Visit note: online robotics brand, joint for small arms, legs and camera mounts

The customer sells robot kits by post. They want a ready-built servo joint: a standard-size hobby servo that pivots on both sides between two U brackets, one fixed and one moving. They expect 50,000 a year and want to pay no more than US$9 ex works.

What it must do:
- Turn through 170 degrees, centred on straight, at 375 degrees a second unloaded on 7.4 V.
- Give 1.48 N m (15 kg cm) moving, for 5 s at a time, and 1.89 N m stalled.
- Hold 1.5 kg on the moving web for as long as the user likes. It may go slack when power is off.
- Run from 5 to 7.4 V, 3 A at most, on ordinary servo pulses.

What it must fit:
- Servo pockets in their chassis: body 40 x 20 mm in plan and 40 mm high, shaft 10 mm from one end.
- Their accessories: 25-tooth spline, 5.9 mm across, with an M3 centre screw; four M3 on a 14 mm circle.
- Their plates: M3 holes on a 10 mm grid in both webs.
- Their controllers: three-way plug, 2.54 mm pitch.

Straight, and without its lead, it should stay within 70 mm web to web, 65 mm along the shaft and 22 mm thick. Mass limit is 110 g.

It works indoors, in dry rooms. Returns on their present joint are stripped gears, burnt motors and screws loose on arrival. Buyers also twist the arm by hand, well past its range, and that must not break anything inside. The lead should travel without a bag of its own.

We are a hobby-servo maker. Two limits from our side: moulds must open straight, without side actions, and assembly is by hand at benches, with no shimming or adjusting.

## Design

**What the joint has to deliver**

There are two load cases. Stalled, the output gives 1.89 N m, and every tooth, pin and screw has to survive that. Holding, 1.5 kg on a web 26.5 mm from the axis asks 1.5 × 9.81 × 0.0265 = 0.39 N m without end, which is a question of motor heat.

At 375 degrees a second the output turns at 62.5 rpm. A coreless or brushless motor would run cooler, but US$9 has to cover everything, so I take a brushed iron-core motor, 16 mm across and 20 mm long. It runs at 21,000 rpm on 7.4 V and stalls at 9 mN m and 2.7 A. With 0.675 assumed for four meshes, the stalled torque needs about 312:1, since 9 mN m × 312 × 0.675 = 1.89 N m. At that ratio 62.5 rpm takes 19,500 rpm of the motor; the other 1,500 are there for the drag in the gears.

**Getting 312:1 into a body 20 mm wide**

Three meshes would need 6.8:1 each. At module 0.5 a ten-tooth pinion then wants a 68-tooth wheel, 34 mm across. Four meshes fit: 9:52, 11:50, 10:35 and 10:34. The largest wheel, the output gear, is 17.5 mm over its tips.

The motor stands parallel to the output at the far end of the body, because the position sensor needs the space under the output. Gears 1 and 3 share a pin 11 mm from the output; gear 2 turns above the motor, 9 mm further on. Equal 10 mm centres look tidier, but wheel 3 has a tip radius of 7.2 mm and the output hub a radius of 3.65 mm, so they would overlap. At 11 mm they clear by 0.15 mm.

Gear 2 sits on the motor's own axis, so its pin cannot reach the deck. A moulded tower bridges the motor pinion and carries the pin, and wheel 2 is a cup that reaches down over the tower. The tower's side window, where wheel 1 meets the motor pinion, would normally call for a side action. Here the mould's core comes up through the deck to form it.

Stripped gears are a known return. The output teeth see 1.89 / 0.0085 = 222 N at stall. Wheel 1 and the motor pinion are brass, since they carry only about 7 N. The other gears are 16MnCr5, case-hardened to 60 HRC. Each compound gear is a pinion hobbed from end to end and pressed into a broached, toothed hole in its wheel. A one-piece gear would need room for the hob to run out between the two sets of teeth, and the stack has none.

**Holding the gears in plastic**

The case is glass-filled nylon, PA6-GF30, in three mouldings. An aluminium middle would shed heat better, but machining 50,000 of them does not suit the price. The motor and potentiometer hang under a 1.5 mm deck; the gears stand on top of it.

Two ball bearings carry the output gear: a 6 × 10 × 3 in a recess under its teeth, on a boss of the deck, and a 7 × 11 × 3 in the top cover. Their middles are 7.05 mm apart, and the lower takes about 90 percent of the tooth load: 0.9 × 222 / cos 20° = 213 N at stall. That is close to the static rating of so small a bearing.

Gear 3 puts about 310 N on the 2 mm middle pin at stall and bends it with an estimated 650 MPa, so the pin is hardened steel. Its ends sit in brass bushes 5.8 mm wide, which spread the load into the nylon.

The output shaft is a length of drawn brass spline rod pressed into the output gear. Cut in one with the gear, the spline would end too near the bearing journal for a cutter to run out.

**The second pivot**

A shaft right through the body would align both sides, but the potentiometer is in its way. The idler horn instead turns on a 5 × 8 × 2.5 ball bearing on a stub of the bottom cover. Its alignment then depends on how the mouldings meet, so ribs and lips of the middle case locate both covers with 0.05 mm a side.

**Brackets and horns**

Both brackets are 2 mm 5052 aluminium, 20 mm wide, stamped and bent. In steel the pair would weigh about 37 g more and break the 110 g limit. All the torque enters the long bracket through one leg. Across the axis, where the opening and two screw holes leave 5.6 mm of its width, the section modulus is about 61 mm³: 1,890 / 61 = 31 MPa. The web sees more, since it twists between that leg and the user's nearest screws. If these sit in an inner row, two open holes leave 13.6 mm of width: 3 × 1,890 / (13.6 × 2²) = 104 MPa of shear, over the 92 MPa at which the weakest 5052-H32 yields (0.577 × 159). In the outermost row it is 71 MPa, so plates should use that row. The customer has yet to say whether theirs reach it; if not, the web needs 2.5 mm sheet, for 67 MPa.

The short bracket fits the 40 mm body and takes seven M2 tapping screws into the nylon. At stall the most loaded carries about 37 N sideways (1,890 × 11.05 / 566, about the middle of the seven). An eighth hole lies over gear 3, where there is no depth for a screw, and stays empty.

The horns are turned 6061 discs, 20 mm across, with four M3 holes on the 14 mm circle. Their faces stand 50.8 mm apart, which sets the inside of the long bracket.

**Position, heat and hands**

A 5 kilohm potentiometer costs less than a magnet and sensor chip. Its flatted acetal shaft is 0.03 mm tight in the output shaft, so it follows without play. It has no end stops, and neither has the gear train: a hand can turn the arm 135 degrees either way until the web meets the case, with no stop inside to break.

Against burnt motors, the control board measures current and the temperature beside the motor. After 5 s it folds back to 0.9 A, which gives 1.89 × 0.9 / 2.7 = 0.63 N m and puts 0.9² × 2.74 ohm = 2.2 W into the motor. Switching off at 70 °C would drop a held load, so the controller shorts the motor's windings there instead. Without friction, 0.39 N m puts 0.39 / 312 = 1.25 mN m on the motor, 14 percent of its stall torque, and the arm sinks at about 14 percent of full speed, or 56 degrees a second. Friction slows it further; how slowly it sinks is to be tested.

The lead leaves through a rubber grommet at the end nearest the shaft. For the post it is coiled and tied inside the long bracket. In use it has to turn back along the case: at 85 degrees the web still passes 13.7 mm from the case's side.

**Building and opening it**

The lower bush, rear pin, gear 1 and middle pin go into the middle case first, then motor and potentiometer with their wires on. Gear 2, the output gear and gear 3 drop in from above, greased, and the top cover slides on with its bush and bearing already pressed in. The inner wires are long enough to solder the board while it stands beside the case; it then folds in and the bottom cover traps it. Four M2 × 32 screws hold all three mouldings. The short bracket, horns and long bracket follow. Nothing is shimmed. The servo is driven to the middle of its potentiometer's track before the drive horn goes on at the nearest tooth. At the end a jig holds the arm straight, and the controller stores that reading as its centre.

To reach the gears, both brackets and the drive horn come off first. I accept that for a joint that is sold assembled.

**Check against the brief**

- 1.89 N m stalled: to be tested, since the 0.675 is assumed and the lower bearing is near its static rating; the web may yield if plates use only its inner rows, and then needs 2.5 mm sheet.
- 1.48 N m for 5 s: within the 1.89 N m on 7.4 V, and reached if the gears pass on 53 percent; on 5 V it stalls at about 1.28 N m and misses this. Does the customer need the full torque on 5 V too? The last mesh sees an estimated 1,640 MPa on its flanks, so its life is limited and is to be tested. At stall its roots see an estimated 350 × 1.89 / 1.48 = 447 MPa; how many stalls they take is to be worked out.
- Speed: 21,000 / 312.5 gives 403 degrees a second before any drag in the gears. A winding for 19,500 rpm would give 374, just short of the target with nothing left for drag. The faster one has 7 percent fewer turns of the same wire, which raises the stall current from 2.5 to 2.7 A and leaves the stall torque as it is. Drag may take 7 percent of that torque, 0.63 mN m at the motor, before the speed falls under 375; to be tested.
- Travel of 170 degrees: met, clear at both ends; the controller keeps the limits. With 25 teeth the horn can sit up to 7.2 degrees off straight, which the stored centre takes up; turned by hand, the arm then reaches 135 + 7.2 = 142 degrees from the middle of the potentiometer's track, which has 160 either way.
- 1.5 kg held: 0.39 N m at the web against 0.63 N m, enough while the load's centre stays within 42 mm of the axis, 15 mm beyond the web; where the customer's loads have theirs must be asked. Holding puts (0.39 / 1.89 × 2.7)² × 2.74 = 0.85 W into the motor. At 70 °C the arm would sink and miss this, so motor temperature is to be worked out and tested.
- Supply: 2.7 A at stall against 3 A. Reversing at full speed would take up to 2 × 2.7 = 5.4 A, so the controller first brakes the motor, shorted, which draws nothing from the supply. It then drives it the other way only as hard as keeps the current within 2.7 A. The short peak on reversing at speed, running at 5 V and the response to pulses are to be tested.
- Size: 63 mm web to web, 58.8 mm over the horn screws, 20 mm thick, against 70, 65 and 22 mm; met.
- Mass: 96 g estimated against 110 g; met.
- Body, spline, hole patterns and plug: 40 × 20 × 40 mm with the shaft 10 mm from one end, 25 teeth on 5.9 mm, M3 on a 14 mm circle and a 10 mm grid, 2.54 mm pitch; met. The pockets must also clear the output collar, the idler stub and the grommet, which stand 1.4, 3.95 and 3.5 mm out of the body; whether they do is an open question to the customer.
- Turning by hand: no internal stop to break; tooth damage from a hard jerk is to be tested.
- Loose screws: horn, motor and drive screws have locking patches and the rest form their own threads; to be tested in the post.
- Lead without a bag: met, tied in the long bracket.
- Straight-opening moulds and assembly without shims or adjusting: met. Choosing the drive horn's tooth would be a setting by hand; with the arm held straight in a jig, the controller stores its own centre, so the nearest tooth always does.
- US$9: not costed; pieces and bench time must be priced at 50,000 a year before release. The brushed motor, potentiometer, moulded case and plain butt seams serve it. Those seams keep out neither water nor fine dust, which dry rooms allow.

design.py (build123d, millimetres) builds the pieces and their assembly, and ends with product, the parts list, where each made piece names the folder of its shop programs. Its other words: bodies: what moves as one, the first standing still; joins: how the copies of a body hold; joints: a tree, each at 0 in the pose drawn; flexible: thin and springy; couples: gears, screws, belts and cables; cables: drawn only; order: each copy with the way it comes from, and how far; show: about six seconds of the product at work; in_place: wound, tied or threaded where it sits; yearly: how many are made in a year; spec: the ratings, loads, sizes and flows of such a product; drives: what moves each axis; tools: tool points with their payload. Part 1 of 2:

FILE: design.py
"""Dual-shaft 15 kg servo joint between a short and a long U bracket.

Sizes are in the servo's frame: Z along the shaft from the idler face of the case,
X from the output axis toward the long bracket, Y across the case.
"""
import math
from collections import namedtuple

from build123d import *


# Case
CASE_L, CASE_W, CASE_H = 40, 20, 40
CASE_X = -10                          # middle of the case; the output is 10 from the near end
LOW_SEAM, TOP_SEAM = 10.5, 27.5
CORNER_R = 1.5
BEVEL_H, BEVEL_W = 2, 1
DRAFT, PIN_DRAFT = 0.5, 0.55
WALL, COVER_WALL = 1.2, 1.0           # the top cover is thinner beside the gears
PLATE = 1.5                           # floor, deck and roof
SKIN = 0.8                            # under blind holes
FIT = 0.05                            # a side, between mouldings
LEAD_IN = 0.3
INSIDE_R = 0.3                        # inside corners of the mouldings
CASE_SCREW_DX, CASE_SCREW_DY = 17.7, 7.3
CASE_SCREWS = [(CASE_X + i * CASE_SCREW_DX, j * CASE_SCREW_DY) for i in (1, -1) for j in (1, -1)]
RECESS_R, RECESS_H = 2.4, 2
COLUMN_R, BOSS_R = 1.9, 1.8           # round the case screws and the tapping screws
M2_CLEAR, M3_CLEAR = 2.2, 3.2         # ISO 273 fine
M2_PILOT, M3_PILOT, PILOT_MOUTH = 1.6, 2.5, 0.2
PILOT_DEPTH, SPARE_DEPTH = 4.6, 4.2
CASE_HOLE = 2.1                       # at the narrow end of its draft
COLLAR_D, COLLAR_H, COLLAR_BORE = 13.2, 1.4, 6.4
COLLAR_GROOVE_D, COLLAR_GROOVE_W, COLLAR_GROOVE_H = 10.4, 1, 0.25
TOP_SPARES = [(-6.6, 8), (-6.6, -8)]
LOW_SPARES = [(4.6, CASE_SCREW_DY), (4.6, -CASE_SCREW_DY)]
LIP_T, LIP_H, LIP_L, LIP_PITCH = 0.85, 1.4, 5, 25       # locate the top cover
RIB_W, RIB_T = 1.2, 1.1               # locate the bottom cover across the case and hold the board
END_LIP_Y, END_LIP_H = 4.3, 2         # ribs on the end walls locate it lengthwise
SADDLE_W, SADDLE_T = 2.4, 1           # beside the motor

# Brackets
SHEET, BRACKET_W = 2, 20
BEND_R = 2                            # one thickness, the least that 5052 takes
SHORT_WEB, LONG_WEB = -36.5, 26.5     # outer faces
LEG_X = -20.4                         # middle of the holes in the short bracket's legs
LEG_OPENING, LEG_CORNER_R = 8, 2
HORN_PCD = 14                         # standard 25T disc horn: four M3 on a 14 mm circle
WEB_OPENING, WEB_HOLE, WEB_GRID = 6.3, M3_CLEAR, 10     # the four inner holes also take the screws of a 14 mm circle
SPARE_HOLE = 3
TOP_LEG_HOLES = [(LEG_X - HORN_PCD / 2, 0), (LEG_X, HORN_PCD / 2), (LEG_X, -HORN_PCD / 2), (LEG_X + HORN_PCD / 2, 0)]
TOP_LEG_SCREWS = TOP_LEG_HOLES[:3]    # the fourth hole lies over gear 3 and stays empty
LOW_LEG_SCREWS = [(LEG_X + i * CASE_SCREW_DY, j * CASE_SCREW_DY) for i in (1, -1) for j in (1, -1)]
HORN_HOLES = [(HORN_PCD / 2, 0), (0, HORN_PCD / 2), (-HORN_PCD / 2, 0), (0, -HORN_PCD / 2)]
SPARE_HOLES = [(HORN_PCD / 2 * math.sqrt(0.5), j * HORN_PCD / 2 * math.sqrt(0.5)) for j in (1, -1)]     # at 45 degrees

# Horns
HORN_D, HORN_T, HUB_D, HORN_H = 20, 2.3, 9, 4.3
HORN_EDGE, HUB_FILLET = 0.2, 0.4
DRIVE_HORN_Z, IDLER_HORN_Z = 42, -0.2                   # ends of the hubs
SOCKET_DEPTH, SOCKET_PLAY = 3.2, 0.01
UNDERCUT_D, UNDERCUT_W = 6.3, 0.8     # at the socket's floor, where the broach's chips break off
IDLER_BORE = 6.8
WASHER_D, WASHER_T = 6, 0.5           # ISO 7092, captive on the idler's screw
ARM_TOP, ARM_LOW = DRIVE_HORN_Z + HORN_H, IDLER_HORN_Z - HORN_H

# Ball bearings: bore, outside, width, and the diameter at which the rings part
Bearing = namedtuple("Bearing", "bore d width split")
MR106, MR117, MR85 = Bearing(6, 10, 3, 7.4), Bearing(7, 11, 3, 8.4), Bearing(5, 8, 2.5, 6.4)
SLIP, SEAT_PRESS = 0.02, 0.012        # push fit on a moulding; tight seat of a ring that turns
METAL_SLIP, NYLON_PRESS = 0.01, 0.04  # push fit between two machined faces; tight seat in a moulding
LOW_BEARING_Z, TOP_BEARING_Z, IDLER_BEARING_Z = 30.4, 37.45, ARM_LOW + WASHER_T
SHOULDER_D, STUB_SHOULDER_D = 6.8, 6.2                  # bear on the inner rings only
RELIEF_D, RELIEF_H, LIP_RELIEF_D, LIP_RELIEF_H = 8.4, 0.2, 9.4, 0.15      # clear the inner rings
END_FLOAT = 0.15                      # of the output gear under the cover's skirt, so that the case screws don't load the balls
SKIRT_BORE, SKIRT_X = 11.2, -2        # the skirt is open toward wheel 3
STUB_SHORT = 0.05                     # the washer clamps the ring before it seats on the stub
BRACE_L, BRACE_W, BRACE_H = 17.2, 1.4, 2.7              # across the deck, against the output gear's tooth force

# Gear train, 312 : 1; three meshes on 9 mm centres, the last on 11
# At the rated 1.48 Nm, from the motor on: flanks 510 (brass), 1200, 1450 and 1640 MPa; roots 70, 200, 270 and 350 MPa.
# The steel gears are case-hardened to 60 HRC. At the 0.63 Nm that the motor holds for long, no flank sees over 1070 MPa.
Gear = namedtuple("Gear", "module teeth shift topped", defaults=[0])
PRESSURE_ANGLE = 20
MOTOR_PINION, WHEEL_1 = Gear(0.3, 9, 0.6, 0.15), Gear(0.3, 52, -1.15)       # 0.05 of backlash: the motor may sit 0.05 nearer
PINION_1, WHEEL_2 = Gear(0.3, 11, 0.55, 0.1), Gear(0.3, 50, -1.08)
PINION_2, WHEEL_3 = Gear(0.4, 10, 0.5, 0.1), Gear(0.4, 35, -0.5)
PINION_3, OUTPUT = Gear(0.5, 10, 0.5, 0.1), Gear(0.5, 34, -0.5)
SPLINE_TEETH, SPLINE_D, SPLINE_ROOT = 25, 5.9, 5.3      # standard 25T servo spline
SPLINE_CREST, SPLINE_BORE = 0.3, 5.4  # the share of the pitch that a crest takes; the hole that is broached for it
BACKLASH = 0.05                       # modules, off each gear
MID_X, MOTOR_X = -11, -20
PIN_D, PIN_EDGE = 2, 0.2              # gear 3 puts 310 N on the middle pin at stall and bends it with 650 MPa
GEAR_BORE = PIN_D + 0.02              # reamed; too fine to grind, so left as hardened
GEAR_EDGE = 0.2
# Each pinion's teeth are topped to its seat and pressed into the toothed hole of its wheel, up to the shoulder.
# Brass yields to tight flanks; a hardened wheel grips the tips only, and its flanks have play.
Fit = namedtuple("Fit", "tips flank")
IN_BRASS, IN_STEEL = Fit(0.03, 0.015), Fit(0.02, -0.005)
IN_HUB = Fit(0.012, 0.004)            # the brass shaft in the output gear's thin hub
Stage = namedtuple("Stage", "pinion wheel seat_d bore seat_l pinion_l fit")
STAGE_1 = Stage(PINION_1, WHEEL_1, 3.7, 3, 1.0, 1.9, IN_BRASS)
STAGE_2 = Stage(PINION_2, WHEEL_2, 4.4, 3.6, 1.9, 2.85, IN_STEEL)
STAGE_3 = Stage(PINION_3, WHEEL_3, 5.6, 4.5, 2.4, 4.1, IN_STEEL)
MOTOR_PINION_Z, MOTOR_PINION_L, MOTOR_PINION_BORE = 26.8, 2.2, 1.45
GEAR_1_Z, GEAR_2_Z, GEAR_3_Z, OUTPUT_Z = 27.75, 29.05, 30.7, 30.7
WHEEL_2_T, CUP_BORE, CUP_DEPTH, CUP_D, CUP_H, CUP_STEP_D = 1.4, 6.5, 3.55, 9, 4.6, 6.6
OUTPUT_T, OUTPUT_H, OUTPUT_RECESS = 3.8, TOP_BEARING_Z + MR117.width - OUTPUT_Z, LOW_BEARING_Z + MR106.width - OUTPUT_Z
JOURNAL_D = MR117.bore - 0.015        # the hub, ground; the shaft swells it by 0.005
HUB_SHOULDER_D, HUB_SHOULDER_H = 7.3, TOP_BEARING_Z - END_FLOAT - OUTPUT_Z     # keeps the top bearing up, off wheel 3
SHAFT_Z = OUTPUT_Z + OUTPUT_RECESS + RELIEF_H
SHAFT_L, SHAFT_SEAT_L, SHAFT_SEAT_D = DRIVE_HORN_Z + SOCKET_DEPTH - SHAFT_Z, OUTPUT_Z + OUTPUT_H - SHAFT_Z, 5.7
SHAFT_THREAD, SHAFT_HOLE = 5.8, 6.6
TOWER_D, TOWER_TOP, TOWER_ROOM_TOP = 6, 32.5, 29.3
WINDOW_X, WINDOW_D = 1.1, 6.8         # lets wheel 1 into the tower
BUSH_D, BUSH_L, BUSH_EDGE = 5.8, 1.7, 0.15              # wide, so that the nylon sees 20 MPa at the rated torque
BUSH_FACE_D, BUSH_FACE_H = 4, 0.2     # the gears' thrust face
BUSH_BOSS_D, PIN_BOSS_D, ROOF_RIB_W = 8.4, 4.4, 3
MID_PIN_L, REAR_PIN_L, PIN_FLOAT = 13.2, 9, 0.1
REAR_PIN_Z = TOWER_ROOM_TOP + SKIN
MID_PIN_Z = TOP_SEAM - BUSH_L
GEAR_CLEAR = 0.2

# The controller keeps the range. There is no stop inside: a hand turns the arm on until its web meets the case.
TRAVEL = 170

# Motor
MOTOR_D, MOTOR_L, MOTOR_Z = 16, 20, 25
MOTOR_BOSS_D, MOTOR_BOSS_H, MOTOR_SHAFT_D = 4, 1.2, 1.5
TOWER_BORE = MOTOR_BOSS_D + SLIP      # wraps two thirds of the boss and centres it within 0.02
MOTOR_SCREW_Y, MOTOR_SCREW_D, MOTOR_SCREW_CLEAR, MOTOR_THREAD = 5, 1.6, 1.8, 2.4
MOTOR_SEAT_D, MOTOR_SEAT_H = 3.2, 0.3
MOTOR_PAD_D = 13.6
MOTOR_LUG_Y, MOTOR_LUG_W, MOTOR_LUG_L = 4, 1.5, 2.8

# Potentiometer
POT_D, POT_W, POT_H, POT_EAR_T = 11, 8.8, 6, 1
POT_BOSS_D, POT_BOSS_H = 5, 1
POT_SHAFT_D, POT_FLATS, POT_SHAFT_TOP, POT_FLATS_L = 3, 2.4, 36, 2.8
POT_PRESS = 0.03                      # on the flats of its acetal shaft, which so follows the output without play
POT_SOCKET_L, POT_SOCKET_W, POT_SOCKET_R, POT_SOCKET_DEPTH = POT_SHAFT_D + 0.1, POT_FLATS - POT_PRESS, 0.3, 2.7
POT_SOCKET_PILOT = 2.35               # runs through, and takes the broach's chips
POT_SCREW_Y, POT_PILOT_DEPTH = 6.4, 5.6
POT_LUG_X, POT_LUG_PITCH, POT_LUG_L = -4, 2.5, 2.5
DECK_Z = TOP_SEAM - PLATE
POT_Z = DECK_Z - POT_H

# Control board
BOARD_Z, BOARD_T, BOARD_W = PILOT_DEPTH + SKIN, 1, 17.2
BOARD_X0, BOARD_X1, BOARD_CLEAR = -14.4, 8.6, 0.2
BOARD_RIBS = [(x, j) for x in (-8.5, 4) for j in (1, -1)]
LEAD_PAD_X, LEAD_PAD_PITCH = 1.6, 2.1
MOTOR_PAD_X = -10.4
POT_PAD_X, POT_PAD_Y, POT_PAD_PITCH = -0.2, 7, 1.7

# Lead, grommet and plug
CORE_D = 1.5
GROMMET_W, GROMMET_H, GROMMET_NOSE = 7, 3.8, 3.5
GROMMET_COLLAR, GROMMET_STEP = 0.8, 0.3
NOTCH_W, NOTCH_H, GROMMET_FLANGE = 6, 2.8, 0.9
GROMMET_SQUEEZE = 0.3                 # closing the case clamps the neck on the lead
PLUG_L, PLUG_W, PLUG_T, PLUG_PITCH = 14, 7.8, 2.6, 2.54  # JR servo plug
POT_WIRE_D, MOTOR_WIRE_D, TIE_D = 0.8, 1, 1.5
# The inner wires are long enough to be soldered with the board beside the case, and then lie in loops
POT_LOOP_X, POT_LOOP_Z, POT_LOOP_STEP = (1.5, -9), 13, 1
MOTOR_LOOP_X, MOTOR_LOOP_Y, MOTOR_LOOP_Z, MOTOR_LOOP_STEP = -26, 5.5, 3, 0.55
WIRE_BEND = 3.4                       # radius, in diameters
# Corners of the lead's way from the grommet to the plug, in the product's frame, and the twist of
# its flat about x. The loops are laid inside the sweep of the long bracket's web
LEAD = [
    (9.5, 9, 10, 90), (9.5, 14.5, 10, 90), (6.6, 17.6, 10.4, 90), (1.5, 18, 11, 80), (-6, 20.5, 9.9, 60), (-14, 21, 9.5, 40),
    (-21, 20.5, 12, 25), (-25, 19.5, 18.5, 20), (-23, 17.6, 25, 35), (-15.9, 16.5, 26.8, 45), (-7.6, 18.4, 24.1, 35), (0.7, 19.2, 17.8, 25),
    (8.6, 20, 17.3, 15), (16.2, 21.5, 16, 5), (18.3, 21.8, 9.4, 0), (13.3, 21.6, 4.7, 0), (7, 21.1, 7, 10), (3.2, 20.4, 12.6, 20),
    (-3.1, 20.3, 15.4, 15), (-11.9, 20.3, 14.4, 10), (-19.5, 19.5, 15.2, 10), (-21.1, 15.9, 21.8, 15), (-16.7, 14.9, 25.9, 25), (-9.7, 16, 24, 20),
    (-4.4, 15.8, 19.8, 15), (4.4, 18.4, 20.3, 25), (13.8, 21.6, 20.3, 55), (18.2, 16.6, 17, 70), (14.2, 10.7, 14.1, 80), (5.6, 11.7, 16.7, 75),
    (-0.9, 12.6, 15.7, 55), (-9.6, 13.5, 14.2, 50), (-15.4, 13.3, 17.5, 45), (-15.4, 11.5, 24.5, 40), (-9.4, 11.7, 27.6, 50), (-2.8, 12.9, 23.9, 70),
    (2.2, 14.9, 19.8, 100), (8.6, 14.7, 21.7, 140), (15.4, 14.6, 21.5, 170), (18.9, 14.8, 15, 180), (17, 15.6, 6, 180), (12, 16, 1.3, 180),
    (7, 16, 1.3, 180), (2, 16, 1.3, 180),
]
TIE = [(-1.5, 22, 6.5), (1.5, 19.5, 7.4), (2.8, 16.2, 9.3), (3, 14.6, 13.5), (3.2, 12.9, 18.3), (3.5, 13.3, 21.2), (3.8, 15.4, 23.1),
       (4, 18.2, 22), (3.8, 20.7, 20.3), (3.6, 22.4, 17.3), (3.6, 23.5, 12), (3.8, 22, 9), (3.6, 19.6, 6.6), (1, 18.2, 5.2)]

# Screws: thread, head and head height of JIS B 1111 pan heads
Screw = namedtuple("Screw", "d head_d head_h")
M3, M2 = Screw(3, 5.5, 2), Screw(2, 3.5, 1.3)
M16 = Screw(MOTOR_SCREW_D, 3, 1)
HORN_SCREW_L, CENTRE_SCREW_L, TAPPING_L, CASE_SCREW_L, MOTOR_SCREW_L = 5, 6, 6, 32, 4

ON_BASE = (Align.CENTER, Align.CENTER, Align.MIN)
UNDER = (Align.CENTER, Align.CENTER, Align.MAX)


def level(z):
    return Plane.XY.offset(z)


def polar(r, degrees):
    return r * math.cos(math.radians(degrees)), r * math.sin(math.radians(degrees))


# Involute teeth; tooth 1 points along +X

def tip_d(gear):
    return gear.module * (gear.teeth + 2 + 2 * (gear.shift - gear.topped))


def root_d(gear):
    return gear.module * (gear.teeth - 2.5 + 2 * gear.shift)


def base_d(gear):
    return gear.module * gear.teeth * math.cos(math.radians(PRESSURE_ANGLE))


def half_tooth(gear, r):
    """Half the angle that a tooth takes up at radius r."""
    pressure, here = math.radians(PRESSURE_ANGLE), math.acos(min(base_d(gear) / 2 / r, 1))
    at_pitch = (math.pi / 2 + 2 * gear.shift * math.tan(pressure) - BACKLASH) / gear.teeth
    return math.degrees(at_pitch + math.tan(pressure) - pressure - math.tan(here) + here)


def gear_outline(gear):
    root, tip, pitch = root_d(gear) / 2, tip_d(gear) / 2, 360 / gear.teeth
    round_root = root + gear.module / 4
    foot = max(round_root, base_d(gear) / 2)
    flank = (foot, 0.6 * foot + 0.4 * tip, tip)
    edges = []
    for k in range(gear.teeth):
        point = lambda r, side: polar(r, k * pitch + side * half_tooth(gear, r))
        for side in (-1, 1):
            edges.append(Edge.make_three_point_arc(*(point(r, side) for r in flank)))
            if foot > round_root:
                edges.append(Edge.make_line(point(round_root, side), point(foot, side)))
        edges.append(Edge.make_three_point_arc(point(tip, -1), polar(tip, k * pitch), point(tip, 1)))
        edges.append(Edge.make_three_point_arc(point(round_root, 1), polar(root, (k + 0.5) * pitch),
                                               polar(round_root, (k + 1) * pitch - half_tooth(gear, round_root))))
    return Face(Wire(edges))


def toothed(teeth, flank):
    """Corners of a ring of teeth; flank: radius and half angle, from root to tip."""
    tooth = [(r, -a) for r, a in flank] + flank[::-1]
    return [polar(r, k * 360 / teeth + a) for k in range(teeth) for r, a in tooth]


def seat_hole(stage):
    """The broached hole in a wheel, tight on its pinion's topped teeth."""
    low, high = stage.bore / 2, (stage.seat_d - stage.fit.tips) / 2
    radii = [low + (high - low) * k / 3 for k in range(4)]
    flank = [(r, half_tooth(stage.pinion, r) - math.degrees(stage.fit.flank / r)) for r in radii]
    crest = [(high, share * flank[-1][1]) for share in (0.6, 0.2)]      # follows the round of the topped tips
    return toothed(stage.pinion.teeth, flank + crest)


def spline_outline(inside, outside, play=0.0):
    """The V teeth of the spline between two diameters, with play on each flank."""
    share = lambda d: 0.88 - (0.88 - SPLINE_CREST) * (d - SPLINE_ROOT) / (SPLINE_D - SPLINE_ROOT)     # of the pitch that a tooth fills
    return toothed(SPLINE_TEETH, [(d / 2, share(d) * 180 / SPLINE_TEETH + math.degrees(2 * play / d)) for d in (inside, outside)])


def shaft_socket():
    """The broached hole in the output gear."""
    return spline_outline(SPLINE_BORE, SHAFT_SEAT_D - IN_HUB.tips, -IN_HUB.flank)


def horn_socket():
    return spline_outline(SPLINE_BORE, SPLINE_D + 0.06, SOCKET_PLAY)


# Case

def case_outline(inset=0.0):
    with BuildSketch(mode=Mode.PRIVATE) as outline:
        with Locations((CASE_X, 0)):
            RectangleRounded(CASE_L - 2 * inset, CASE_W - 2 * inset, max(CORNER_R - inset, 1))
    return outline.sketch


def corner_squares(r):
    """The four corners of the case, from outside to r beyond each case screw."""
    reach = 8
    with BuildSketch(mode=Mode.PRIVATE) as corners:
        with Locations((CASE_X, 0)):
            with GridLocations(2 * (CASE_SCREW_DX - r) + reach, 2 * (CASE_SCREW_DY - r) + reach, 2, 2):
                RectangleRounded(reach, reach, r)
    return corners.sketch


def case_screw_holes(d):
    with BuildSketch(mode=Mode.PRIVATE) as holes:
        with Locations(*CASE_SCREWS):
            Circle(d / 2)
    return holes.sketch


def wall_bosses(points, r):
    """Screw bosses that run fully into the nearest wall."""
    with BuildSketch(mode=Mode.PRIVATE) as bosses:
        for x, y in points:
            out = Vector(0, math.copysign(r, y)) if y else Vector(-r, 0)
            with Locations(Vector(x, y) + out):
                SlotCenterToCenter(2 * r, 2 * r, rotation=90 if y else 0)
    return bosses.sketch


def bevel(part, z, height, width):
    face = part.faces().filter_by(Plane.XY).sort_by(lambda f: abs(f.center().Z - z))[0]
    chamfer(face.edges(), width, height, reference=face)


def mouth(d, size=LEAD_IN, way=1):
    """Cuts the lead-in of a hole of diameter d, which runs up (1) or down (-1) from each current location."""
    wide, narrow = d / 2 + size, d / 2
    Cone(*(wide, narrow)[::way], size, align=ON_BASE if way > 0 else UNDER, mode=Mode.SUBTRACT)


def lead_tips(part, z, inset):
    """Chamfers the tips at height z where they pass a wall that stands inset from the case's outside."""
    near = lambda p: min(CASE_L / 2 - abs(p.X - CASE_X), CASE_W / 2 - abs(p.Y)) < inset + LEAD_IN
    chamfer([e for e in part.edges().filter_by(GeomType.LINE) if all(abs(p.Z - z) < 0.01 and near(p) for p in (e @ 0, e @ 1))], LEAD_IN)


def round_room(room, rim_z):
    """Rounds every edge of a moulding's hollow except those of its open rim."""
    fillet([e for e in room.edges() if abs(e.center().Z - rim_z) > 0.01], INSIDE_R)


def make_top_cover():
    roof_z, recess_z = CASE_H - PLATE, CASE_H - RECESS_H
    with BuildPart() as room:
        extrude(level(TOP_SEAM) * case_outline(COVER_WALL), roof_z - TOP_SEAM, taper=DRAFT)
        bevel(room, roof_z, 1.2, 0.6)
        extrude(level(TOP_SEAM) * corner_squares(COLUMN_R - 0.05), roof_z - TOP_SEAM, taper=-DRAFT, mode=Mode.SUBTRACT)
        round_room(room, TOP_SEAM)
        extrude(level(recess_z - 1) * corner_squares(RECESS_R + 0.9), PLATE + 1, mode=Mode.SUBTRACT)
        for holes, r, depth in ((TOP_LEG_SCREWS, BOSS_R, PILOT_DEPTH), (TOP_SPARES, M2_PILOT / 2 + SKIN, SPARE_DEPTH)):
            extrude(level(CASE_H - depth - SKIN) * wall_bosses(holes, r), depth + SKIN, taper=-DRAFT, mode=Mode.SUBTRACT)
        # the two near columns give way to the output gear
        with BuildSketch(level(TOP_SEAM)):
            Circle(tip_d(OUTPUT) / 2 + GEAR_CLEAR + FIT)
            add(case_outline(COVER_WALL + 2 * INSIDE_R), mode=Mode.INTERSECT)
        extrude(amount=OUTPUT_Z + OUTPUT_T + 2 * GEAR_CLEAR - TOP_SEAM, taper=DRAFT)
        # bosses of the bearing and the two gear pins, tied by a rib
        with BuildSketch(level(TOP_BEARING_Z)):
            Rectangle(-MOTOR_X, ROOF_RIB_W, align=(Align.MAX, Align.CENTER))
            for x, d in ((0, COLLAR_D), (MID_X, BUSH_BOSS_D), (MOTOR_X, PIN_BOSS_D)):
                with Locations((x, 0)):
                    Circle(d / 2)
        extrude(amount=PLATE, mode=Mode.SUBTRACT)
        # a skirt keeps the output gear down, and leads the bearing to its seat
        with BuildSketch(level(TOP_BEARING_Z)):
            Circle(COLLAR_D / 2)
            Circle(SKIRT_BORE / 2, mode=Mode.SUBTRACT)
            with Locations((SKIRT_X, 0)):
                Rectangle(COLLAR_D, COLLAR_D, align=(Align.MIN, Align.CENTER), mode=Mode.INTERSECT)
        extrude(amount=OUTPUT_Z + OUTPUT_T + END_FLOAT - TOP_BEARING_Z, mode=Mode.SUBTRACT)
    with BuildPart() as cover:
        extrude(level(TOP_SEAM) * case_outline(), CASE_H - TOP_SEAM, taper=DRAFT)
        bevel(cover, CASE_H, BEVEL_H, BEVEL_W)
        with Locations((0, 0, CASE_H)):
            Cylinder(COLLAR_D / 2, COLLAR_H, align=ON_BASE)
        fillet(cover.edges().group_by(Axis.Z)[-1], 0.6)
        groove_r = (COLLAR_GROOVE_W ** 2 / 4 + COLLAR_GROOVE_H ** 2) / (2 * COLLAR_GROOVE_H)
        with Locations((0, 0, CASE_H + COLLAR_H - COLLAR_GROOVE_H + groove_r)):
            Torus(COLLAR_GROOVE_D / 2, groove_r, mode=Mode.SUBTRACT)
        add(room.part, mode=Mode.SUBTRACT)
        extrude(level(recess_z) * corner_squares(RECESS_R), RECESS_H, mode=Mode.SUBTRACT)
        # bearing seat and shaft opening
        with Locations((0, 0, TOP_BEARING_Z)):
            Cylinder((MR117.d - NYLON_PRESS) / 2, MR117.width, align=ON_BASE, mode=Mode.SUBTRACT)
            Cone(SKIRT_BORE / 2, (MR117.d - NYLON_PRESS) / 2, LEAD_IN, align=ON_BASE, mode=Mode.SUBTRACT)
            Cylinder(LIP_RELIEF_D / 2, MR117.width + LIP_RELIEF_H, align=ON_BASE, mode=Mode.SUBTRACT)
            Cylinder(COLLAR_BORE / 2, 2 * MR117.width, align=ON_BASE, mode=Mode.SUBTRACT)
        for x, d, top in ((MID_X, BUSH_D - NYLON_PRESS, TOP_BEARING_Z + BUSH_L), (MOTOR_X, PIN_D + SLIP, REAR_PIN_Z + REAR_PIN_L + PIN_FLOAT)):
            with Locations((x, 0, TOP_BEARING_Z)):
                Cylinder(d / 2, top - TOP_BEARING_Z, align=ON_BASE, mode=Mode.SUBTRACT)
                mouth(d)
        for holes, depth in ((TOP_LEG_SCREWS, PILOT_DEPTH), (TOP_SPARES, SPARE_DEPTH)):
            with Locations(level(CASE_H)), Locations(*holes):
                Hole(M2_PILOT / 2, depth)
                mouth(M2_PILOT, PILOT_MOUTH, -1)
        extrude(level(TOP_SEAM) * case_screw_holes(CASE_HOLE), recess_z - TOP_SEAM, taper=-PIN_DRAFT, mode=Mode.SUBTRACT)
    return cover.part


def tower_window():
    """The opening in the tower, on the side of wheel 1."""
    with BuildSketch(mode=Mode.PRIVATE) as window:
        with Locations((MOTOR_X, 0)):
            Circle(WINDOW_D / 2)
        with Locations((MOTOR_X + WINDOW_X, 0)):
            Rectangle(WINDOW_D, WINDOW_D, align=(Align.MIN, Align.CENTER), mode=Mode.INTERSECT)
    return window.sketch


def make_middle_case():
    depth, inner_x, inner_y = DECK_Z - LOW_SEAM, CASE_L / 2 - WALL, CASE_W / 2 - WALL
    with BuildPart() as room:
        extrude(level(LOW_SEAM) * case_outline(WALL), depth, taper=DRAFT)
        extrude(level(LOW_SEAM) * corner_squares(COLUMN_R + 0.1), depth, taper=-DRAFT, mode=Mode.SUBTRACT)
        # saddle beside the motor
        saddle_z, saddle_x = LOW_SEAM + 4, MOTOR_X + MOTOR_D / 2 + 0.2 + SADDLE_T
        with BuildSketch(level(saddle_z)):
            with Locations((saddle_x, 0)):
                Rectangle(SADDLE_W, CASE_W, align=(Align.MAX, Align.CENTER))
            with Locations((MOTOR_X, 0)):
                Circle(MOTOR_D / 2 + 0.2, mode=Mode.SUBTRACT)
        extrude(amount=DECK_Z - saddle_z, taper=-DRAFT, mode=Mode.SUBTRACT)
        # motor pad and the boss of the lower bush
        with BuildSketch(level(MOTOR_Z)):
            with Locations((MOTOR_X, 0)):
                Circle(MOTOR_PAD_D / 2)
            with Locations((MID_X, 0)):
                Circle(BUSH_BOSS_D / 2)
        extrude(amount=PLATE, mode=Mode.SUBTRACT)
        pot_boss_z = POT_Z + POT_EAR_T
        extrude(level(pot_boss_z) * wall_bosses([(0, POT_SCREW_Y), (0, -POT_SCREW_Y)], BOSS_R), DECK_Z - pot_boss_z, taper=-DRAFT, mode=Mode.SUBTRACT)
        round_room(room, LOW_SEAM)
        with BuildSketch(level(LOW_SEAM)):
            with Locations(*[(x, j * inner_y) for x, j in BOARD_RIBS]):
                Rectangle(RIB_W, 2 * (RIB_T + FIT))
            # the end ribs run into the corner columns
            with Locations((CASE_X, 0)), GridLocations(2 * inner_x, 2 * END_LIP_Y + RIB_W, 2, 2):
                Rectangle(2 * (RIB_T + FIT), 2 * RIB_W)
        extrude(amount=depth, taper=-DRAFT, mode=Mode.SUBTRACT)
    with BuildPart() as case:
        extrude(level(LOW_SEAM) * case_outline(), TOP_SEAM - LOW_SEAM, taper=DRAFT)
        add(room.part, mode=Mode.SUBTRACT)
        # the ribs reach on into the bottom cover, down to the board
        with BuildSketch(level(LOW_SEAM)):
            with Locations(*[(x, j * (inner_y - FIT - RIB_T / 2)) for x, j in BOARD_RIBS]):
                Rectangle(RIB_W, RIB_T)
        extrude(amount=BOARD_Z + BOARD_T - LOW_SEAM, taper=2 * DRAFT)
        lead_tips(case, BOARD_Z + BOARD_T, WALL)
        # lips inside the bottom cover's end walls, which set the idler on the output's axis
        with BuildSketch(level(LOW_SEAM)):
            with Locations((CASE_X, 0)), GridLocations(2 * (inner_x - FIT) - RIB_T, 2 * END_LIP_Y, 2, 2):
                Rectangle(RIB_T, RIB_W)
        extrude(amount=-END_LIP_H, taper=2 * DRAFT)
        lead_tips(case, LOW_SEAM - END_LIP_H, WALL)
        # lips inside the top cover
        lip_inset = 2 * (COVER_WALL + FIT) + LIP_T
        with BuildSketch(level(TOP_SEAM)):
            with Locations((CASE_X, 0)):
                with GridLocations(LIP_PITCH, CASE_W - lip_inset, 2, 2):
                    Rectangle(LIP_L, LIP_T)
                with GridLocations(CASE_L - lip_inset, 0, 2, 1):
                    Rectangle(LIP_T, LIP_L)
        extrude(amount=LIP_H, taper=2 * DRAFT)
        lead_tips(case, TOP_SEAM + LIP_H, COVER_WALL)
        # shoulder of the lower bearing, flat toward wheel 1, and its spigot
        with BuildSketch(level(TOP_SEAM)):
            Circle(SHOULDER_D / 2)
            with Locations((MID_X + tip_d(WHEEL_1) / 2 + GEAR_CLEAR, 0)):
                Rectangle(SHOULDER_D, SHOULDER_D, align=(Align.MAX, Align.CENTER), mode=Mode.SUBTRACT)
        extrude(amount=LOW_BEARING_Z - TOP_SEAM)
        with Locations((0, 0, LOW_BEARING_Z)):
            Cylinder((MR106.bore - SLIP) / 2, MR106.width - 0.1, align=ON_BASE)
        chamfer(case.edges().group_by(Axis.Z)[-1], LEAD_IN)
        with BuildSketch(level(TOP_SEAM)):
            Rectangle(BRACE_W, BRACE_L)
        extrude(amount=BRACE_H, taper=2 * DRAFT)
        # the tower bridges the motor pinion and carries the rear pin
        with BuildSketch(level(TOP_SEAM)):
            with Locations((MOTOR_X, 0)):
                Circle(TOWER_D / 2)
        extrude(amount=TOWER_TOP - TOP_SEAM, taper=DRAFT)
        with Locations((MOTOR_X, 0, TOWER_ROOM_TOP)):
            Cylinder(TOWER_BORE / 2, TOWER_ROOM_TOP - MOTOR_Z, align=UNDER, mode=Mode.SUBTRACT)
        with Locations((MOTOR_X, 0, MOTOR_Z)):
            mouth(TOWER_BORE)
        extrude(level(MOTOR_Z) * tower_window(), TOWER_ROOM_TOP - MOTOR_Z, taper=2 * DRAFT, mode=Mode.SUBTRACT)
        for x, d, top, floor in ((MOTOR_X, PIN_D + SLIP, TOWER_TOP, REAR_PIN_Z), (MID_X, BUSH_D - NYLON_PRESS, TOP_SEAM, MID_PIN_Z)):
            with Locations((x, 0, top)):
                Cylinder(d / 2, top - floor, align=UNDER, mode=Mode.SUBTRACT)
                mouth(d, way=-1)
        with Locations((0, 0, DECK_Z)):
            Cylinder(POT_BOSS_D / 2 + FIT, POT_BOSS_H + 0.1, align=ON_BASE, mode=Mode.SUBTRACT)
            mouth(POT_BOSS_D + 2 * FIT)
            Hole(POT_SHAFT_D / 2 + 0.15)
        with Locations((0, POT_SCREW_Y, pot_boss_z), (0, -POT_SCREW_Y, pot_boss_z)):
            Cylinder(M2_PILOT / 2, POT_PILOT_DEPTH, align=ON_BASE, mode=Mode.SUBTRACT)
            mouth(M2_PILOT, PILOT_MOUTH)
        with Locations((MOTOR_X, MOTOR_SCREW_Y, TOP_SEAM), (MOTOR_X, -MOTOR_SCREW_Y, TOP_SEAM)):
            CounterBoreHole(MOTOR_SCREW_CLEAR / 2, MOTOR_SEAT_D / 2, MOTOR_SEAT_H)
        extrude(level(TOP_SEAM) * case_screw_holes(CASE_HOLE), LOW_SEAM - TOP_SEAM, taper=-PIN_DRAFT, mode=Mode.SUBTRACT)
        with Locations((CASE_X + CASE_L / 2, 0, LOW_SEAM)):
            Box(4 * WALL, NOTCH_W, NOTCH_H, mode=Mode.SUBTRACT)
    return case.part


def make_bottom_cover():
    blind_holes = LOW_LEG_SCREWS[:2] + LOW_SPARES     # the bracket's other two screws share the corner holes
    idler_hole = CENTRE_SCREW_L + 0.6
    with BuildPart() as room:
        extrude(level(LOW_SEAM) * case_outline(WALL), PLATE - LOW_SEAM, taper=DRAFT)
        bevel(room, PLATE, 1, 0.5)
        extrude(level(LOW_SEAM) * corner_squares(COLUMN_R + 0.1), -LOW_SEAM, taper=-DRAFT, mode=Mode.SUBTRACT)
        extrude(level(BOARD_Z) * wall_bosses(blind_holes, BOSS_R), -BOARD_Z, taper=-DRAFT, mode=Mode.SUBTRACT)
        Cylinder(STUB_SHOULDER_D / 2, ARM_LOW + idler_hole + SKIN, align=ON_BASE, mode=Mode.SUBTRACT)
        round_room(room, LOW_SEAM)
    with BuildPart() as cover:
        extrude(level(LOW_SEAM) * case_outline(), -LOW_SEAM, taper=DRAFT)
        bevel(cover, 0, BEVEL_H, BEVEL_W)
        add(room.part, mode=Mode.SUBTRACT)
        # idler stub
        Cylinder(STUB_SHOULDER_D / 2, -IDLER_BEARING_Z - MR85.width, align=UNDER)
        Cylinder((MR85.bore - SLIP) / 2, -IDLER_BEARING_Z - STUB_SHORT, align=UNDER)
        chamfer(cover.edges().group_by(Axis.Z)[0], LEAD_IN)
        with Locations((0, 0, ARM_LOW)):
            Cylinder(M3_PILOT / 2, idler_hole, align=ON_BASE, mode=Mode.SUBTRACT)
        with Locations((0, 0, IDLER_BEARING_Z + STUB_SHORT)):
            mouth(M3_PILOT, PILOT_MOUTH)
        with Locations(*blind_holes):
            Cylinder(M2_PILOT / 2, PILOT_DEPTH, align=ON_BASE, mode=Mode.SUBTRACT)
            mouth(M2_PILOT, PILOT_MOUTH)
        extrude(case_screw_holes(M2_PILOT - 0.1), LOW_SEAM, taper=-PIN_DRAFT, mode=Mode.SUBTRACT)
        with Locations(*CASE_SCREWS):
            mouth(M2_PILOT - 0.1, PILOT_MOUTH)
        with Locations((CASE_X + CASE_L / 2, 0, LOW_SEAM)):
            Box(4 * WALL, NOTCH_W, NOTCH_H, mode=Mode.SUBTRACT)
    return cover.part


# Brackets and horns

def u_section(web, end, low, top):
    """A U in the XZ plane: its web's outer face at x = web, its legs to x = end, low to top inside."""
    way = math.copysign(1, end - web)
    with BuildSketch(Plane.XZ, mode=Mode.PRIVATE) as section:
        for inset, mode in ((0, Mode.ADD), (SHEET, Mode.SUBTRACT)):
            with Locations((web + way * (inset + CASE_L), (low + top) / 2)):
                RectangleRounded(2 * CASE_L, top - low + 2 * (SHEET - inset), BEND_R + SHEET - inset, mode=mode)
        with Locations((end + way * CASE_L, (low + top) / 2)):
            Rectangle(2 * CASE_L, 2 * CASE_H, mode=Mode.SUBTRACT)
    return section.sketch


def leg_corners(part, x, z):
    """The two upright edges at the end of the leg whose middle is at height z."""
    return [e for e in part.edges().filter_by(Axis.Z) if abs(e.center().X - x) < 0.01 and abs(e.center().Z - z) < 0.01]


def round_end(x, way):
    """What is cut away to round a leg's end about x."""
    with BuildSketch(mode=Mode.PRIVATE) as scrap:
        with Locations((x + way * BRACKET_W / 2, 0)):
            Rectangle(BRACKET_W, BRACKET_W + 2)
        with Locations((x, 0)):
            Circle(BRACKET_W / 2, mode=Mode.SUBTRACT)
    return scrap.sketch


def make_short_bracket():
    end = LEG_X + BRACKET_W / 2
    with BuildPart() as bracket:
        extrude(u_section(SHORT_WEB, end, 0, CASE_H), BRACKET_W / 2, both=True)
        fillet(leg_corners(bracket, end, -SHEET / 2), LEG_CORNER_R)
        extrude(level(CASE_H) * round_end(LEG_X, 1), SHEET, dir=(0, 0, 1), mode=Mode.SUBTRACT)
        with Locations((LEG_X, 0)):
            Hole(LEG_OPENING / 2)
        for z, holes in ((CASE_H + SHEET, TOP_LEG_HOLES), (0, LOW_LEG_SCREWS)):
            with Locations(level(z)), Locations(*holes):
                Hole(M2_CLEAR / 2, SHEET)
        with Locations(Plane.YZ.offset(SHORT_WEB + SHEET)), Locations((0, CASE_H / 2)):
            Hole(WEB_OPENING / 2, SHEET)
            with GridLocations(WEB_GRID, WEB_GRID, 2, 2):
                Hole(WEB_HOLE / 2, SHEET)
    return bracket.part


def make_long_bracket():
    with BuildPart() as bracket:
        extrude(u_section(LONG_WEB, -BRACKET_W / 2, ARM_LOW, ARM_TOP), BRACKET_W / 2, both=True)
        extrude(round_end(0, -1), 2 * CASE_H, both=True, mode=Mode.SUBTRACT)
        Hole(LEG_OPENING / 2)
        with Locations(*HORN_HOLES):
            Hole(M3_CLEAR / 2)
        with Locations(*SPARE_HOLES):
            Hole(SPARE_HOLE / 2)
        with Locations(Plane.YZ.offset(LONG_WEB)), Locations((0, (ARM_LOW + ARM_TOP) / 2)):
            Hole(WEB_OPENING / 2, SHEET)
            with GridLocations(WEB_GRID, WEB_GRID, 2, 4):
                Hole(WEB_HOLE / 2, SHEET)
    return bracket.part


def horn_blank():
    """Hub and disc with four M3 holes; the hub's end is at z = 0."""
    with BuildPart(mode=Mode.PRIVATE) as horn:
        Cylinder(HUB_D / 2, HORN_H, align=ON_BASE)
        with Locations((0, 0, HORN_H)):
            Cylinder(HORN_D / 2, HORN_T, align=UNDER)
        circles = horn.edges().filter_by(GeomType.CIRCLE).group_by(SortBy.RADIUS)
        root = circles[0].sort_by(Axis.Z)[1]
        fillet(root, HUB_FILLET)
        circles = horn.edges().filter_by(GeomType.CIRCLE)
        chamfer(circles.group_by(SortBy.RADIUS)[-1] + circles.group_by(Axis.Z)[0], HORN_EDGE)
        with Locations(*HORN_HOLES):
            Hole(M3.d / 2)
    return horn.part


def make_drive_horn():
    with BuildPart() as horn:
        add(horn_blank())
        with BuildSketch():
            Polygon(*horn_socket(), align=None)
        extrude(amount=SOCKET_DEPTH, mode=Mode.SUBTRACT)
        mouth(SPLINE_BORE, (UNDERCUT_D - SPLINE_BORE) / 2)
        with Locations((0, 0, SOCKET_DEPTH)):
            Cylinder(UNDERCUT_D / 2, UNDERCUT_W, align=UNDER, mode=Mode.SUBTRACT)
        Hole(M3_CLEAR / 2)
    return horn.part


def make_idler_horn():
    with BuildPart() as horn:
        add(horn_blank())
        Hole(IDLER_BORE / 2)
        with Locations((0, 0, HORN_H)):
            Cylinder((MR85.d - SEAT_PRESS) / 2, WASHER_T + MR85.width, align=UNDER, mode=Mode.SUBTRACT)
            mouth(MR85.d - SEAT_PRESS, way=-1)
    return horn.part


# Gears

def make_motor_pinion():
    with BuildPart() as pinion:
        extrude(gear_outline(MOTOR_PINION), MOTOR_PINION_L, dir=(0, 0, 1))
        Hole(MOTOR_PINION_BORE / 2)
        mouth(MOTOR_PINION_BORE, GEAR_EDGE)
    return pinion.part


def pinion(stage):
    """The seat stands on z = 0, the working teeth above it."""
    with BuildPart() as part:
        extrude(gear_outline(stage.pinion), stage.seat_l + stage.pinion_l, dir=(0, 0, 1))
        with BuildSketch(Plane.XZ):
            r, out = stage.seat_d / 2, tip_d(stage.pinion)
            Polygon((r - GEAR_EDGE, 0), (out, 0), (out, stage.seat_l), (r, stage.seat_l), (r, GEAR_EDGE), align=None)
        revolve(axis=Axis.Z, mode=Mode.SUBTRACT)
        Hole(GEAR_BORE / 2)
        mouth(GEAR_BORE, GEAR_EDGE)
        with Locations((0, 0, stage.seat_l + stage.pinion_l)):
            mouth(GEAR_BORE, GEAR_EDGE, -1)
    return part.part


def flat_wheel(stage):
    with BuildPart() as wheel:
        with BuildSketch():
            add(gear_outline(stage.wheel))
            Polygon(*seat_hole(stage), align=None, mode=Mode.SUBTRACT)
        extrude(amount=stage.seat_l)
        with Locations((0, 0, stage.seat_l)):
            mouth(stage.bore, way=-1)
    return wheel.part


def make_pinion_1():
    return pinion(STAGE_1)


def make_pinion_2():
    return pinion(STAGE_2)


def make_pinion_3():
    return pinion(STAGE_3)


def make_wheel_1():
    return flat_wheel(STAGE_1)


def make_wheel_2():
    """A cup that reaches down over the tower."""
    with BuildPart() as wheel:
        extrude(gear_outline(WHEEL_2), WHEEL_2_T, dir=(0, 0, 1))
        Cylinder(CUP_D / 2, CUP_H, align=ON_BASE)
        Cylinder(CUP_STEP_D / 2, CUP_DEPTH + STAGE_2.seat_l, align=ON_BASE)
        Cylinder(CUP_BORE / 2, CUP_DEPTH, align=ON_BASE, mode=Mode.SUBTRACT)
        with BuildSketch(level(CUP_DEPTH)):
            Polygon(*seat_hole(STAGE_2), align=None)
        extrude(amount=STAGE_2.seat_l, mode=Mode.SUBTRACT)
        with Locations((0, 0, CUP_DEPTH + STAGE_2.seat_l)):
            mouth(STAGE_2.bore, way=-1)
    return wheel.part


def make_wheel_3():
    return flat_wheel(STAGE_3)


def make_output_gear():
    """Its underside, with the lower bearing's recess, is at z = 0; its hub is the top bearing's journal and shoulder."""
    with BuildPart() as gear:
        extrude(gear_outline(OUTPUT), OUTPUT_T, dir=(0, 0, 1))
        Cylinder(HUB_SHOULDER_D / 2, HUB_SHOULDER_H, align=ON_BASE)
        Cylinder(JOURNAL_D / 2, OUTPUT_H, align=ON_BASE)
        chamfer(gear.edges().group_by(Axis.Z)[-1], LEAD_IN)
        Cylinder((MR106.d - SEAT_PRESS) / 2, OUTPUT_RECESS, align=ON_BASE, mode=Mode.SUBTRACT)
        mouth(MR106.d - SEAT_PRESS)
        Cylinder(RELIEF_D / 2, OUTPUT_RECESS + RELIEF_H, align=ON_BASE, mode=Mode.SUBTRACT)
        with BuildSketch():
            Polygon(*shaft_socket(), align=None)
        extrude(amount=OUTPUT_H, mode=Mode.SUBTRACT)
        with Locations((0, 0, OUTPUT_H)):
            mouth(SPLINE_BORE, GEAR_EDGE / 2, -1)
    return gear.part


def make_output_shaft():
    """Drawn spline rod whose teeth are topped to a seat in the gear's hub."""
    # a piece of its own, because the spline ends too near the journal for a cutter to run out
    seat, crest = SHAFT_SEAT_D / 2, SPLINE_D / 2
    with BuildPart() as shaft:
        with BuildSketch():
            Polygon(*spline_outline(SPLINE_ROOT, SPLINE_D), align=None)
        extrude(amount=SHAFT_L)
        with BuildSketch(Plane.XZ):
            Polygon((0, 0), (seat - LEAD_IN, 0), (seat, LEAD_IN), (seat, SHAFT_SEAT_L), (crest + LEAD_IN, SHAFT_SEAT_L),
                    (crest + LEAD_IN, SHAFT_L - LEAD_IN - GEAR_EDGE), (crest - GEAR_EDGE, SHAFT_L), (0, SHAFT_L), align=None)
        revolve(axis=Axis.Z, mode=Mode.INTERSECT)
        # socket for the potentiometer's flats
        with BuildSketch():
            RectangleRounded(POT_SOCKET_L, POT_SOCKET_W, POT_SOCKET_R)
        extrude(amount=POT_SOCKET_DEPTH, mode=Mode.SUBTRACT)
        Hole(POT_SOCKET_PILOT / 2)
        mouth(POT_SOCKET_PILOT, 2 * LEAD_IN)
        with Locations((0, 0, SHAFT_L)):
            Cylinder(M3.d / 2, SHAFT_THREAD, align=UNDER, mode=Mode.SUBTRACT)
            Cylinder(M3_PILOT / 2, SHAFT_HOLE, align=UNDER, mode=Mode.SUBTRACT)
    return shaft.part


def make_pin_bush():
    """It sits on the floor of its seat, flush with the nylon at z = 0."""
    with BuildPart() as bush:
        Cylinder(BUSH_D / 2, BUSH_L, align=UNDER)
        chamfer(bush.edges().group_by(Axis.Z)[0], BUSH_EDGE)
        Cylinder(BUSH_FACE_D / 2, BUSH_FACE_H, align=ON_BASE)
        Hole((PIN_D + METAL_SLIP) / 2)
        with Locations((0, 0, BUSH_FACE_H)):
            mouth(PIN_D + METAL_SLIP, way=-1)
    return bush.part


def make_control_board():
    with BuildPart() as board:
        with BuildSketch() as outline:
            with Locations((BOARD_X0, 0)):
                Rectangle(BOARD_X1 - BOARD_X0, BOARD_W, align=(Align.MIN, Align.CENTER))
            with Locations((MOTOR_X, 0)):
                Circle(MOTOR_D / 2 + BOARD_CLEAR, mode=Mode.SUBTRACT)
            add(corner_squares(COLUMN_R + 0.1 + BOARD_CLEAR), mode=Mode.SUBTRACT)
        extrude(amount=BOARD_T)
    return board.part

# Bought parts

def ring(bore, d, width):
    with BuildPart() as part:
        Cylinder(d / 2, width, align=ON_BASE)
        Hole(bore / 2)
        chamfer(part.edges().filter_by(GeomType.CIRCLE), 0.08)
    return part.part


def make_output_bearing_inner():
    return ring(MR106.bore, MR106.split, MR106.width)


def make_output_bearing_outer():
    return ring(MR106.split + 0.1, MR106.d, MR106.width)


def make_cover_bearing_inner():
    return ring(MR117.bore, MR117.split, MR117.width)


def make_cover_bearing_outer():
    return ring(MR117.split + 0.1, MR117.d, MR117.width)


def make_idler_bearing_inner():
    return ring(MR85.bore, MR85.split, MR85.width)


def make_idler_bearing_outer():
    return ring(MR85.split + 0.1, MR85.d, MR85.width)


def pin(d, length):
    with BuildPart() as part:
        Cylinder(d / 2, length, align=ON_BASE)
        chamfer(part.edges().filter_by(GeomType.CIRCLE), PIN_EDGE)
    return part.part


def make_middle_pin():
    return pin(PIN_D, MID_PIN_L)


def make_rear_pin():
    return pin(PIN_D, REAR_PIN_L)


def make_motor():
    """Can, end cap and solder lugs; the front face is at z = 0."""
    with BuildPart() as motor:
        Cylinder(MOTOR_D / 2, MOTOR_L, align=UNDER)
        fillet(motor.edges().group_by(Axis.Z)[-1], 0.6)
        Cylinder(MOTOR_BOSS_D / 2, MOTOR_BOSS_H, align=ON_BASE)
        with Locations((0, 0, -MOTOR_L)):
            Cylinder(MOTOR_BOSS_D / 2, MOTOR_BOSS_H, align=UNDER)
            with GridLocations(0, 2 * MOTOR_LUG_Y, 1, 2):
                Box(MOTOR_LUG_W, 0.3, MOTOR_LUG_L, align=UNDER)
        with Locations((0, 0, MOTOR_BOSS_H)):
            Hole(MOTOR_SHAFT_D / 2 + 0.02, MOTOR_L)
        with GridLocations(0, 2 * MOTOR_SCREW_Y, 1, 2):
            Hole(MOTOR_SCREW_D / 2, MOTOR_THREAD)
    return motor.part


def make_motor_shaft():
    with BuildPart() as shaft:
        with Locations((0, 0, MOTOR_PINION_Z + MOTOR_PINION_L - MOTOR_Z)):
            Cylinder(MOTOR_SHAFT_D / 2, MOTOR_L + 2, align=UNDER)
    return shaft.part


def make_potentiometer():
    """Body, ears and three solder lugs; the back is at z = 0."""
    with BuildPart() as pot:
        with BuildSketch():
            Circle(POT_D / 2)
            Rectangle(POT_D, POT_W, mode=Mode.INTERSECT)
        extrude(amount=POT_H)
        with BuildSketch():
            SlotCenterToCenter(2 * POT_SCREW_Y, 2 * BOSS_R, rotation=90)
        extrude(amount=POT_EAR_T)
        Cylinder(POT_BOSS_D / 2, POT_H + POT_BOSS_H, align=ON_BASE)
        with Locations((POT_LUG_X, 0)), GridLocations(0, POT_LUG_PITCH, 1, 3):
            Box(0.3, 1.2, POT_LUG_L, align=UNDER)
        with GridLocations(0, 2 * POT_SCREW_Y, 1, 2):
            Hole(M2_CLEAR / 2)
        with Locations((0, 0, POT_H + POT_BOSS_H)):
            Hole(POT_SHAFT_D / 2 + 0.02, POT_H)
    return pot.part


def make_potentiometer_shaft():
    top = POT_SHAFT_TOP - POT_Z
    with BuildPart() as shaft:
        with Locations((0, 0, top)):
            Cylinder(POT_SHAFT_D / 2, top - POT_BOSS_H - 0.1, align=UNDER)
            chamfer(shaft.edges().group_by(Axis.Z)[-1], LEAD_IN)
            with GridLocations(0, POT_FLATS + POT_SHAFT_D, 1, 2):
                Box(POT_SHAFT_D, POT_SHAFT_D, POT_FLATS_L, align=UNDER, mode=Mode.SUBTRACT)
    return shaft.part


def make_grommet():
    """The case's outer face is at x = 0."""
    with BuildPart() as grommet:
        with BuildSketch(Plane.YZ):
            RectangleRounded(GROMMET_W, GROMMET_H, 0.6)
        extrude(amount=GROMMET_COLLAR)
        with BuildSketch(Plane.YZ):
            RectangleRounded(GROMMET_W - 2 * GROMMET_STEP, GROMMET_H - 2 * GROMMET_STEP, 0.6)
        extrude(amount=GROMMET_NOSE, taper=2)
        with BuildSketch(Plane.YZ):
            Rectangle(NOTCH_W, NOTCH_H + GROMMET_SQUEEZE)
        extrude(amount=-WALL)
        with BuildSketch(Plane.YZ.offset(-WALL)):
            RectangleRounded(GROMMET_W, GROMMET_H + 1, 0.6)
        extrude(amount=-GROMMET_FLANGE)
        with BuildSketch(Plane.YZ):
            SlotCenterToCenter(2 * CORE_D, CORE_D)
        extrude(amount=GROMMET_NOSE, both=True, mode=Mode.SUBTRACT)
    return grommet.part


def make_plug():
    """The lead enters at x = 0; two bevelled edges key it."""
    with BuildPart() as plug:
        Box(PLUG_L, PLUG_W, PLUG_T, align=(Align.MIN, Align.CENTER, Align.MIN))
        chamfer(plug.edges().filter_by(Axis.X).group_by(Axis.Z)[0], 0.6)
        for x, depth, size in ((PLUG_L - 3, 6, 1), (1.5, 3, CORE_D + 0.2)):
            with Locations((x, 0, PLUG_T / 2)), GridLocations(0, PLUG_PITCH, 1, 3):
                Box(depth, size, size, mode=Mode.SUBTRACT)
        # windows of the contacts' latches
        with Locations((PLUG_L - 5.5, 0, PLUG_T)), GridLocations(0, PLUG_PITCH, 1, 3):
            Box(2.4, 1.6, 0.5, align=UNDER, mode=Mode.SUBTRACT)
    return plug.part


def make_tie():
    with BuildPart() as tie:
        with BuildLine() as way:
            Spline(*TIE)
        with BuildSketch(Plane(way.line @ 0, z_dir=way.line % 0)):
            Circle(TIE_D / 2)
        sweep(path=way.line)
    return tie.part


def pan_screw(size, length, point=0.12):
    """A cross-recessed pan head on z = 0, the shank toward -z; point: the tip's taper in diameters."""
    with BuildPart() as screw:
        Cylinder(size.head_d / 2, size.head_h, align=ON_BASE)
        fillet(screw.edges().group_by(Axis.Z)[-1], 0.62 * size.head_h)
        fillet(screw.edges().group_by(Axis.Z)[0], 0.05 * size.head_h)
        Cylinder(size.d / 2, length, align=UNDER)
        chamfer(screw.edges().group_by(Axis.Z)[0], point * size.d)
        wing, floor = 0.3 * size.head_d, 0.2 * size.head_h
        for plane in (Plane.XZ, Plane.YZ):
            with BuildSketch(plane):
                Polygon((-wing / 3, floor), (wing / 3, floor), (wing, size.head_h), (-wing, size.head_h), align=None)
            extrude(amount=0.06 * size.head_d, both=True, mode=Mode.SUBTRACT)
        with Locations((0, 0, floor)):
            Cone(0.2 * wing, 0.6 * wing, size.head_h - floor, align=ON_BASE, mode=Mode.SUBTRACT)
    return screw.part


def make_horn_screw():
    with BuildPart() as screw:
        add(pan_screw(M3, HORN_SCREW_L))
        # the cupped end of a rolled thread
        with Locations((0, 0, -HORN_SCREW_L)):
            mouth(M3.d / 2, HORN_EDGE)
    return screw.part


def make_drive_screw():
    return pan_screw(M3, CENTRE_SCREW_L)


def make_idler_screw():
    """Its captive washer bears on the idler bearing's inner ring."""
    with BuildPart() as screw:
        add(pan_screw(M3, CENTRE_SCREW_L))
        Cylinder(WASHER_D / 2, WASHER_T, align=UNDER)
    return screw.part


def make_tapping_screw():
    return pan_screw(M2, TAPPING_L, 0.25)


def make_case_screw():
    return pan_screw(M2, CASE_SCREW_L, 0.25)


def make_motor_screw():
    return pan_screw(M16, MOTOR_SCREW_L)


# The joint lies on its broad side, its shaft along x and the idler toward +x.
SERVO = Plane(origin=(CASE_H / 2, 0, CASE_W / 2), x_dir=(0, 1, 0), z_dir=(-1, 0, 0))


def mate_turn(gear, turn, side, mate):
    """The turn at which mate meets the teeth of gear; side: 0 if it lies toward +X of it, 180 toward -X."""
    return (side + 180 + (180 + (side - turn) * gear.teeth) / mate.teeth) % (360 / mate.teeth)


GEAR_3_TURN = mate_turn(OUTPUT, 0, 180, PINION_3)
GEAR_2_TURN = mate_turn(WHEEL_3, GEAR_3_TURN, 180, PINION_2)
GEAR_1_TURN = mate_turn(WHEEL_2, GEAR_2_TURN, 0, PINION_1)
MOTOR_TURN = mate_turn(WHEEL_1, GEAR_1_TURN, 180, MOTOR_PINION)


def at(x=0.0, y=0.0, z=0.0, turn=0.0, flip=False):
    """A place in the servo's frame."""
    return SERVO.location * Location((x, y, z), (180 * flip, 0, turn))


def spot(x, y, z):
    return list(SERVO.from_local_coords((x, y, z)))


def rounded(corners):
    """A smooth run of points inside these corners."""
    for _ in range(2):
        cuts = [[u + share * (v - u) for u, v in zip(a, b)] for a, b in zip(corners, corners[1:]) for share in (0.25, 0.75)]
        corners = [corners[0], *cuts, corners[-1]]
    return corners


def bow(*corners):
    """Points on one even curve from the first corner to the last."""
    curve = Edge.make_bezier(*corners)
    return [curve @ (k / 6) for k in range(7)]


def headings(points):
    return [(points[min(k + 1, len(points) - 1)] - points[max(k - 1, 0)]).normalized() for k in range(len(points))]


def cable(d, colour, points):
    points = [Vector(*p) for p in points]
    return {"d": d, "finish": colour, "through": [["case", list(p), list(way)] for p, way in zip(points, headings(points))]}


def lead_core(k, colour):
    """One core of the flat lead, from its pad to the plug; k: 1 signal, 0 supply, -1 ground."""
    pad, board_top = -k * LEAD_PAD_PITCH, BOARD_Z + BOARD_T
    inside = bow(spot(LEAD_PAD_X, pad, board_top), spot(LEAD_PAD_X + 2, -k * CORE_D, LOW_SEAM), spot(LEAD[0][1] - 1, -k * CORE_D, LOW_SEAM))
    run = rounded(LEAD)
    middle = [Vector(*p[:3]) for p in run]
    points = []
    for p, way, (*_, twist) in zip(middle, headings(middle), run):
        side = Vector(0, *polar(1, 180 - twist))
        points.append(p + (side - way * side.dot(way)).normalized() * k * CORE_D)
    x, y, z, _ = LEAD[-1]
    return cable(CORE_D, colour, [*inside, *points[:-5], (x, y + k * PLUG_PITCH, z), (x - 2, y + k * PLUG_PITCH, z)])


def laid_wire(d, colour, corners):
    """Straight runs between these corners, each corner bent to an arc."""
    corners = [Vector(*spot(*p)) for p in corners]
    edges, last = [], corners[0]
    for before, corner, after in zip(corners, corners[1:], corners[2:]):
        coming, going = (corner - before).normalized(), (after - corner).normalized()
        leg = WIRE_BEND * d * math.tan(math.radians(coming.get_angle(going) / 2))
        start, end = corner - coming * leg, corner + going * leg
        edges += [Edge.make_line(last, start), Edge.make_tangent_arc(start, coming, end)]
        last = end
    way = Wire([*edges, Edge.make_line(last, corners[-1])])
    steps = round(way.length / (2 * d))
    return cable(d, colour, [way @ (k / steps) for k in range(steps + 1)])


def pot_wire(k, colour):
    """Down from its lug, once round under the potentiometer, and down to its pad."""
    (near, far), z, pad_x = POT_LOOP_X, POT_LOOP_Z + k * POT_LOOP_STEP, POT_PAD_X + k * POT_PAD_PITCH
    lug = (POT_LUG_X, -k * POT_LUG_PITCH)
    loop = [lug, (near, -k * POT_LOOP_STEP), (near, -POT_PAD_Y), (far, -POT_PAD_Y), (far, POT_PAD_Y), (pad_x, POT_PAD_Y)]
    return laid_wire(POT_WIRE_D, colour, [(*lug, POT_Z - POT_LUG_L), *((*p, z) for p in loop), (*loop[-1], BOARD_Z + BOARD_T)])
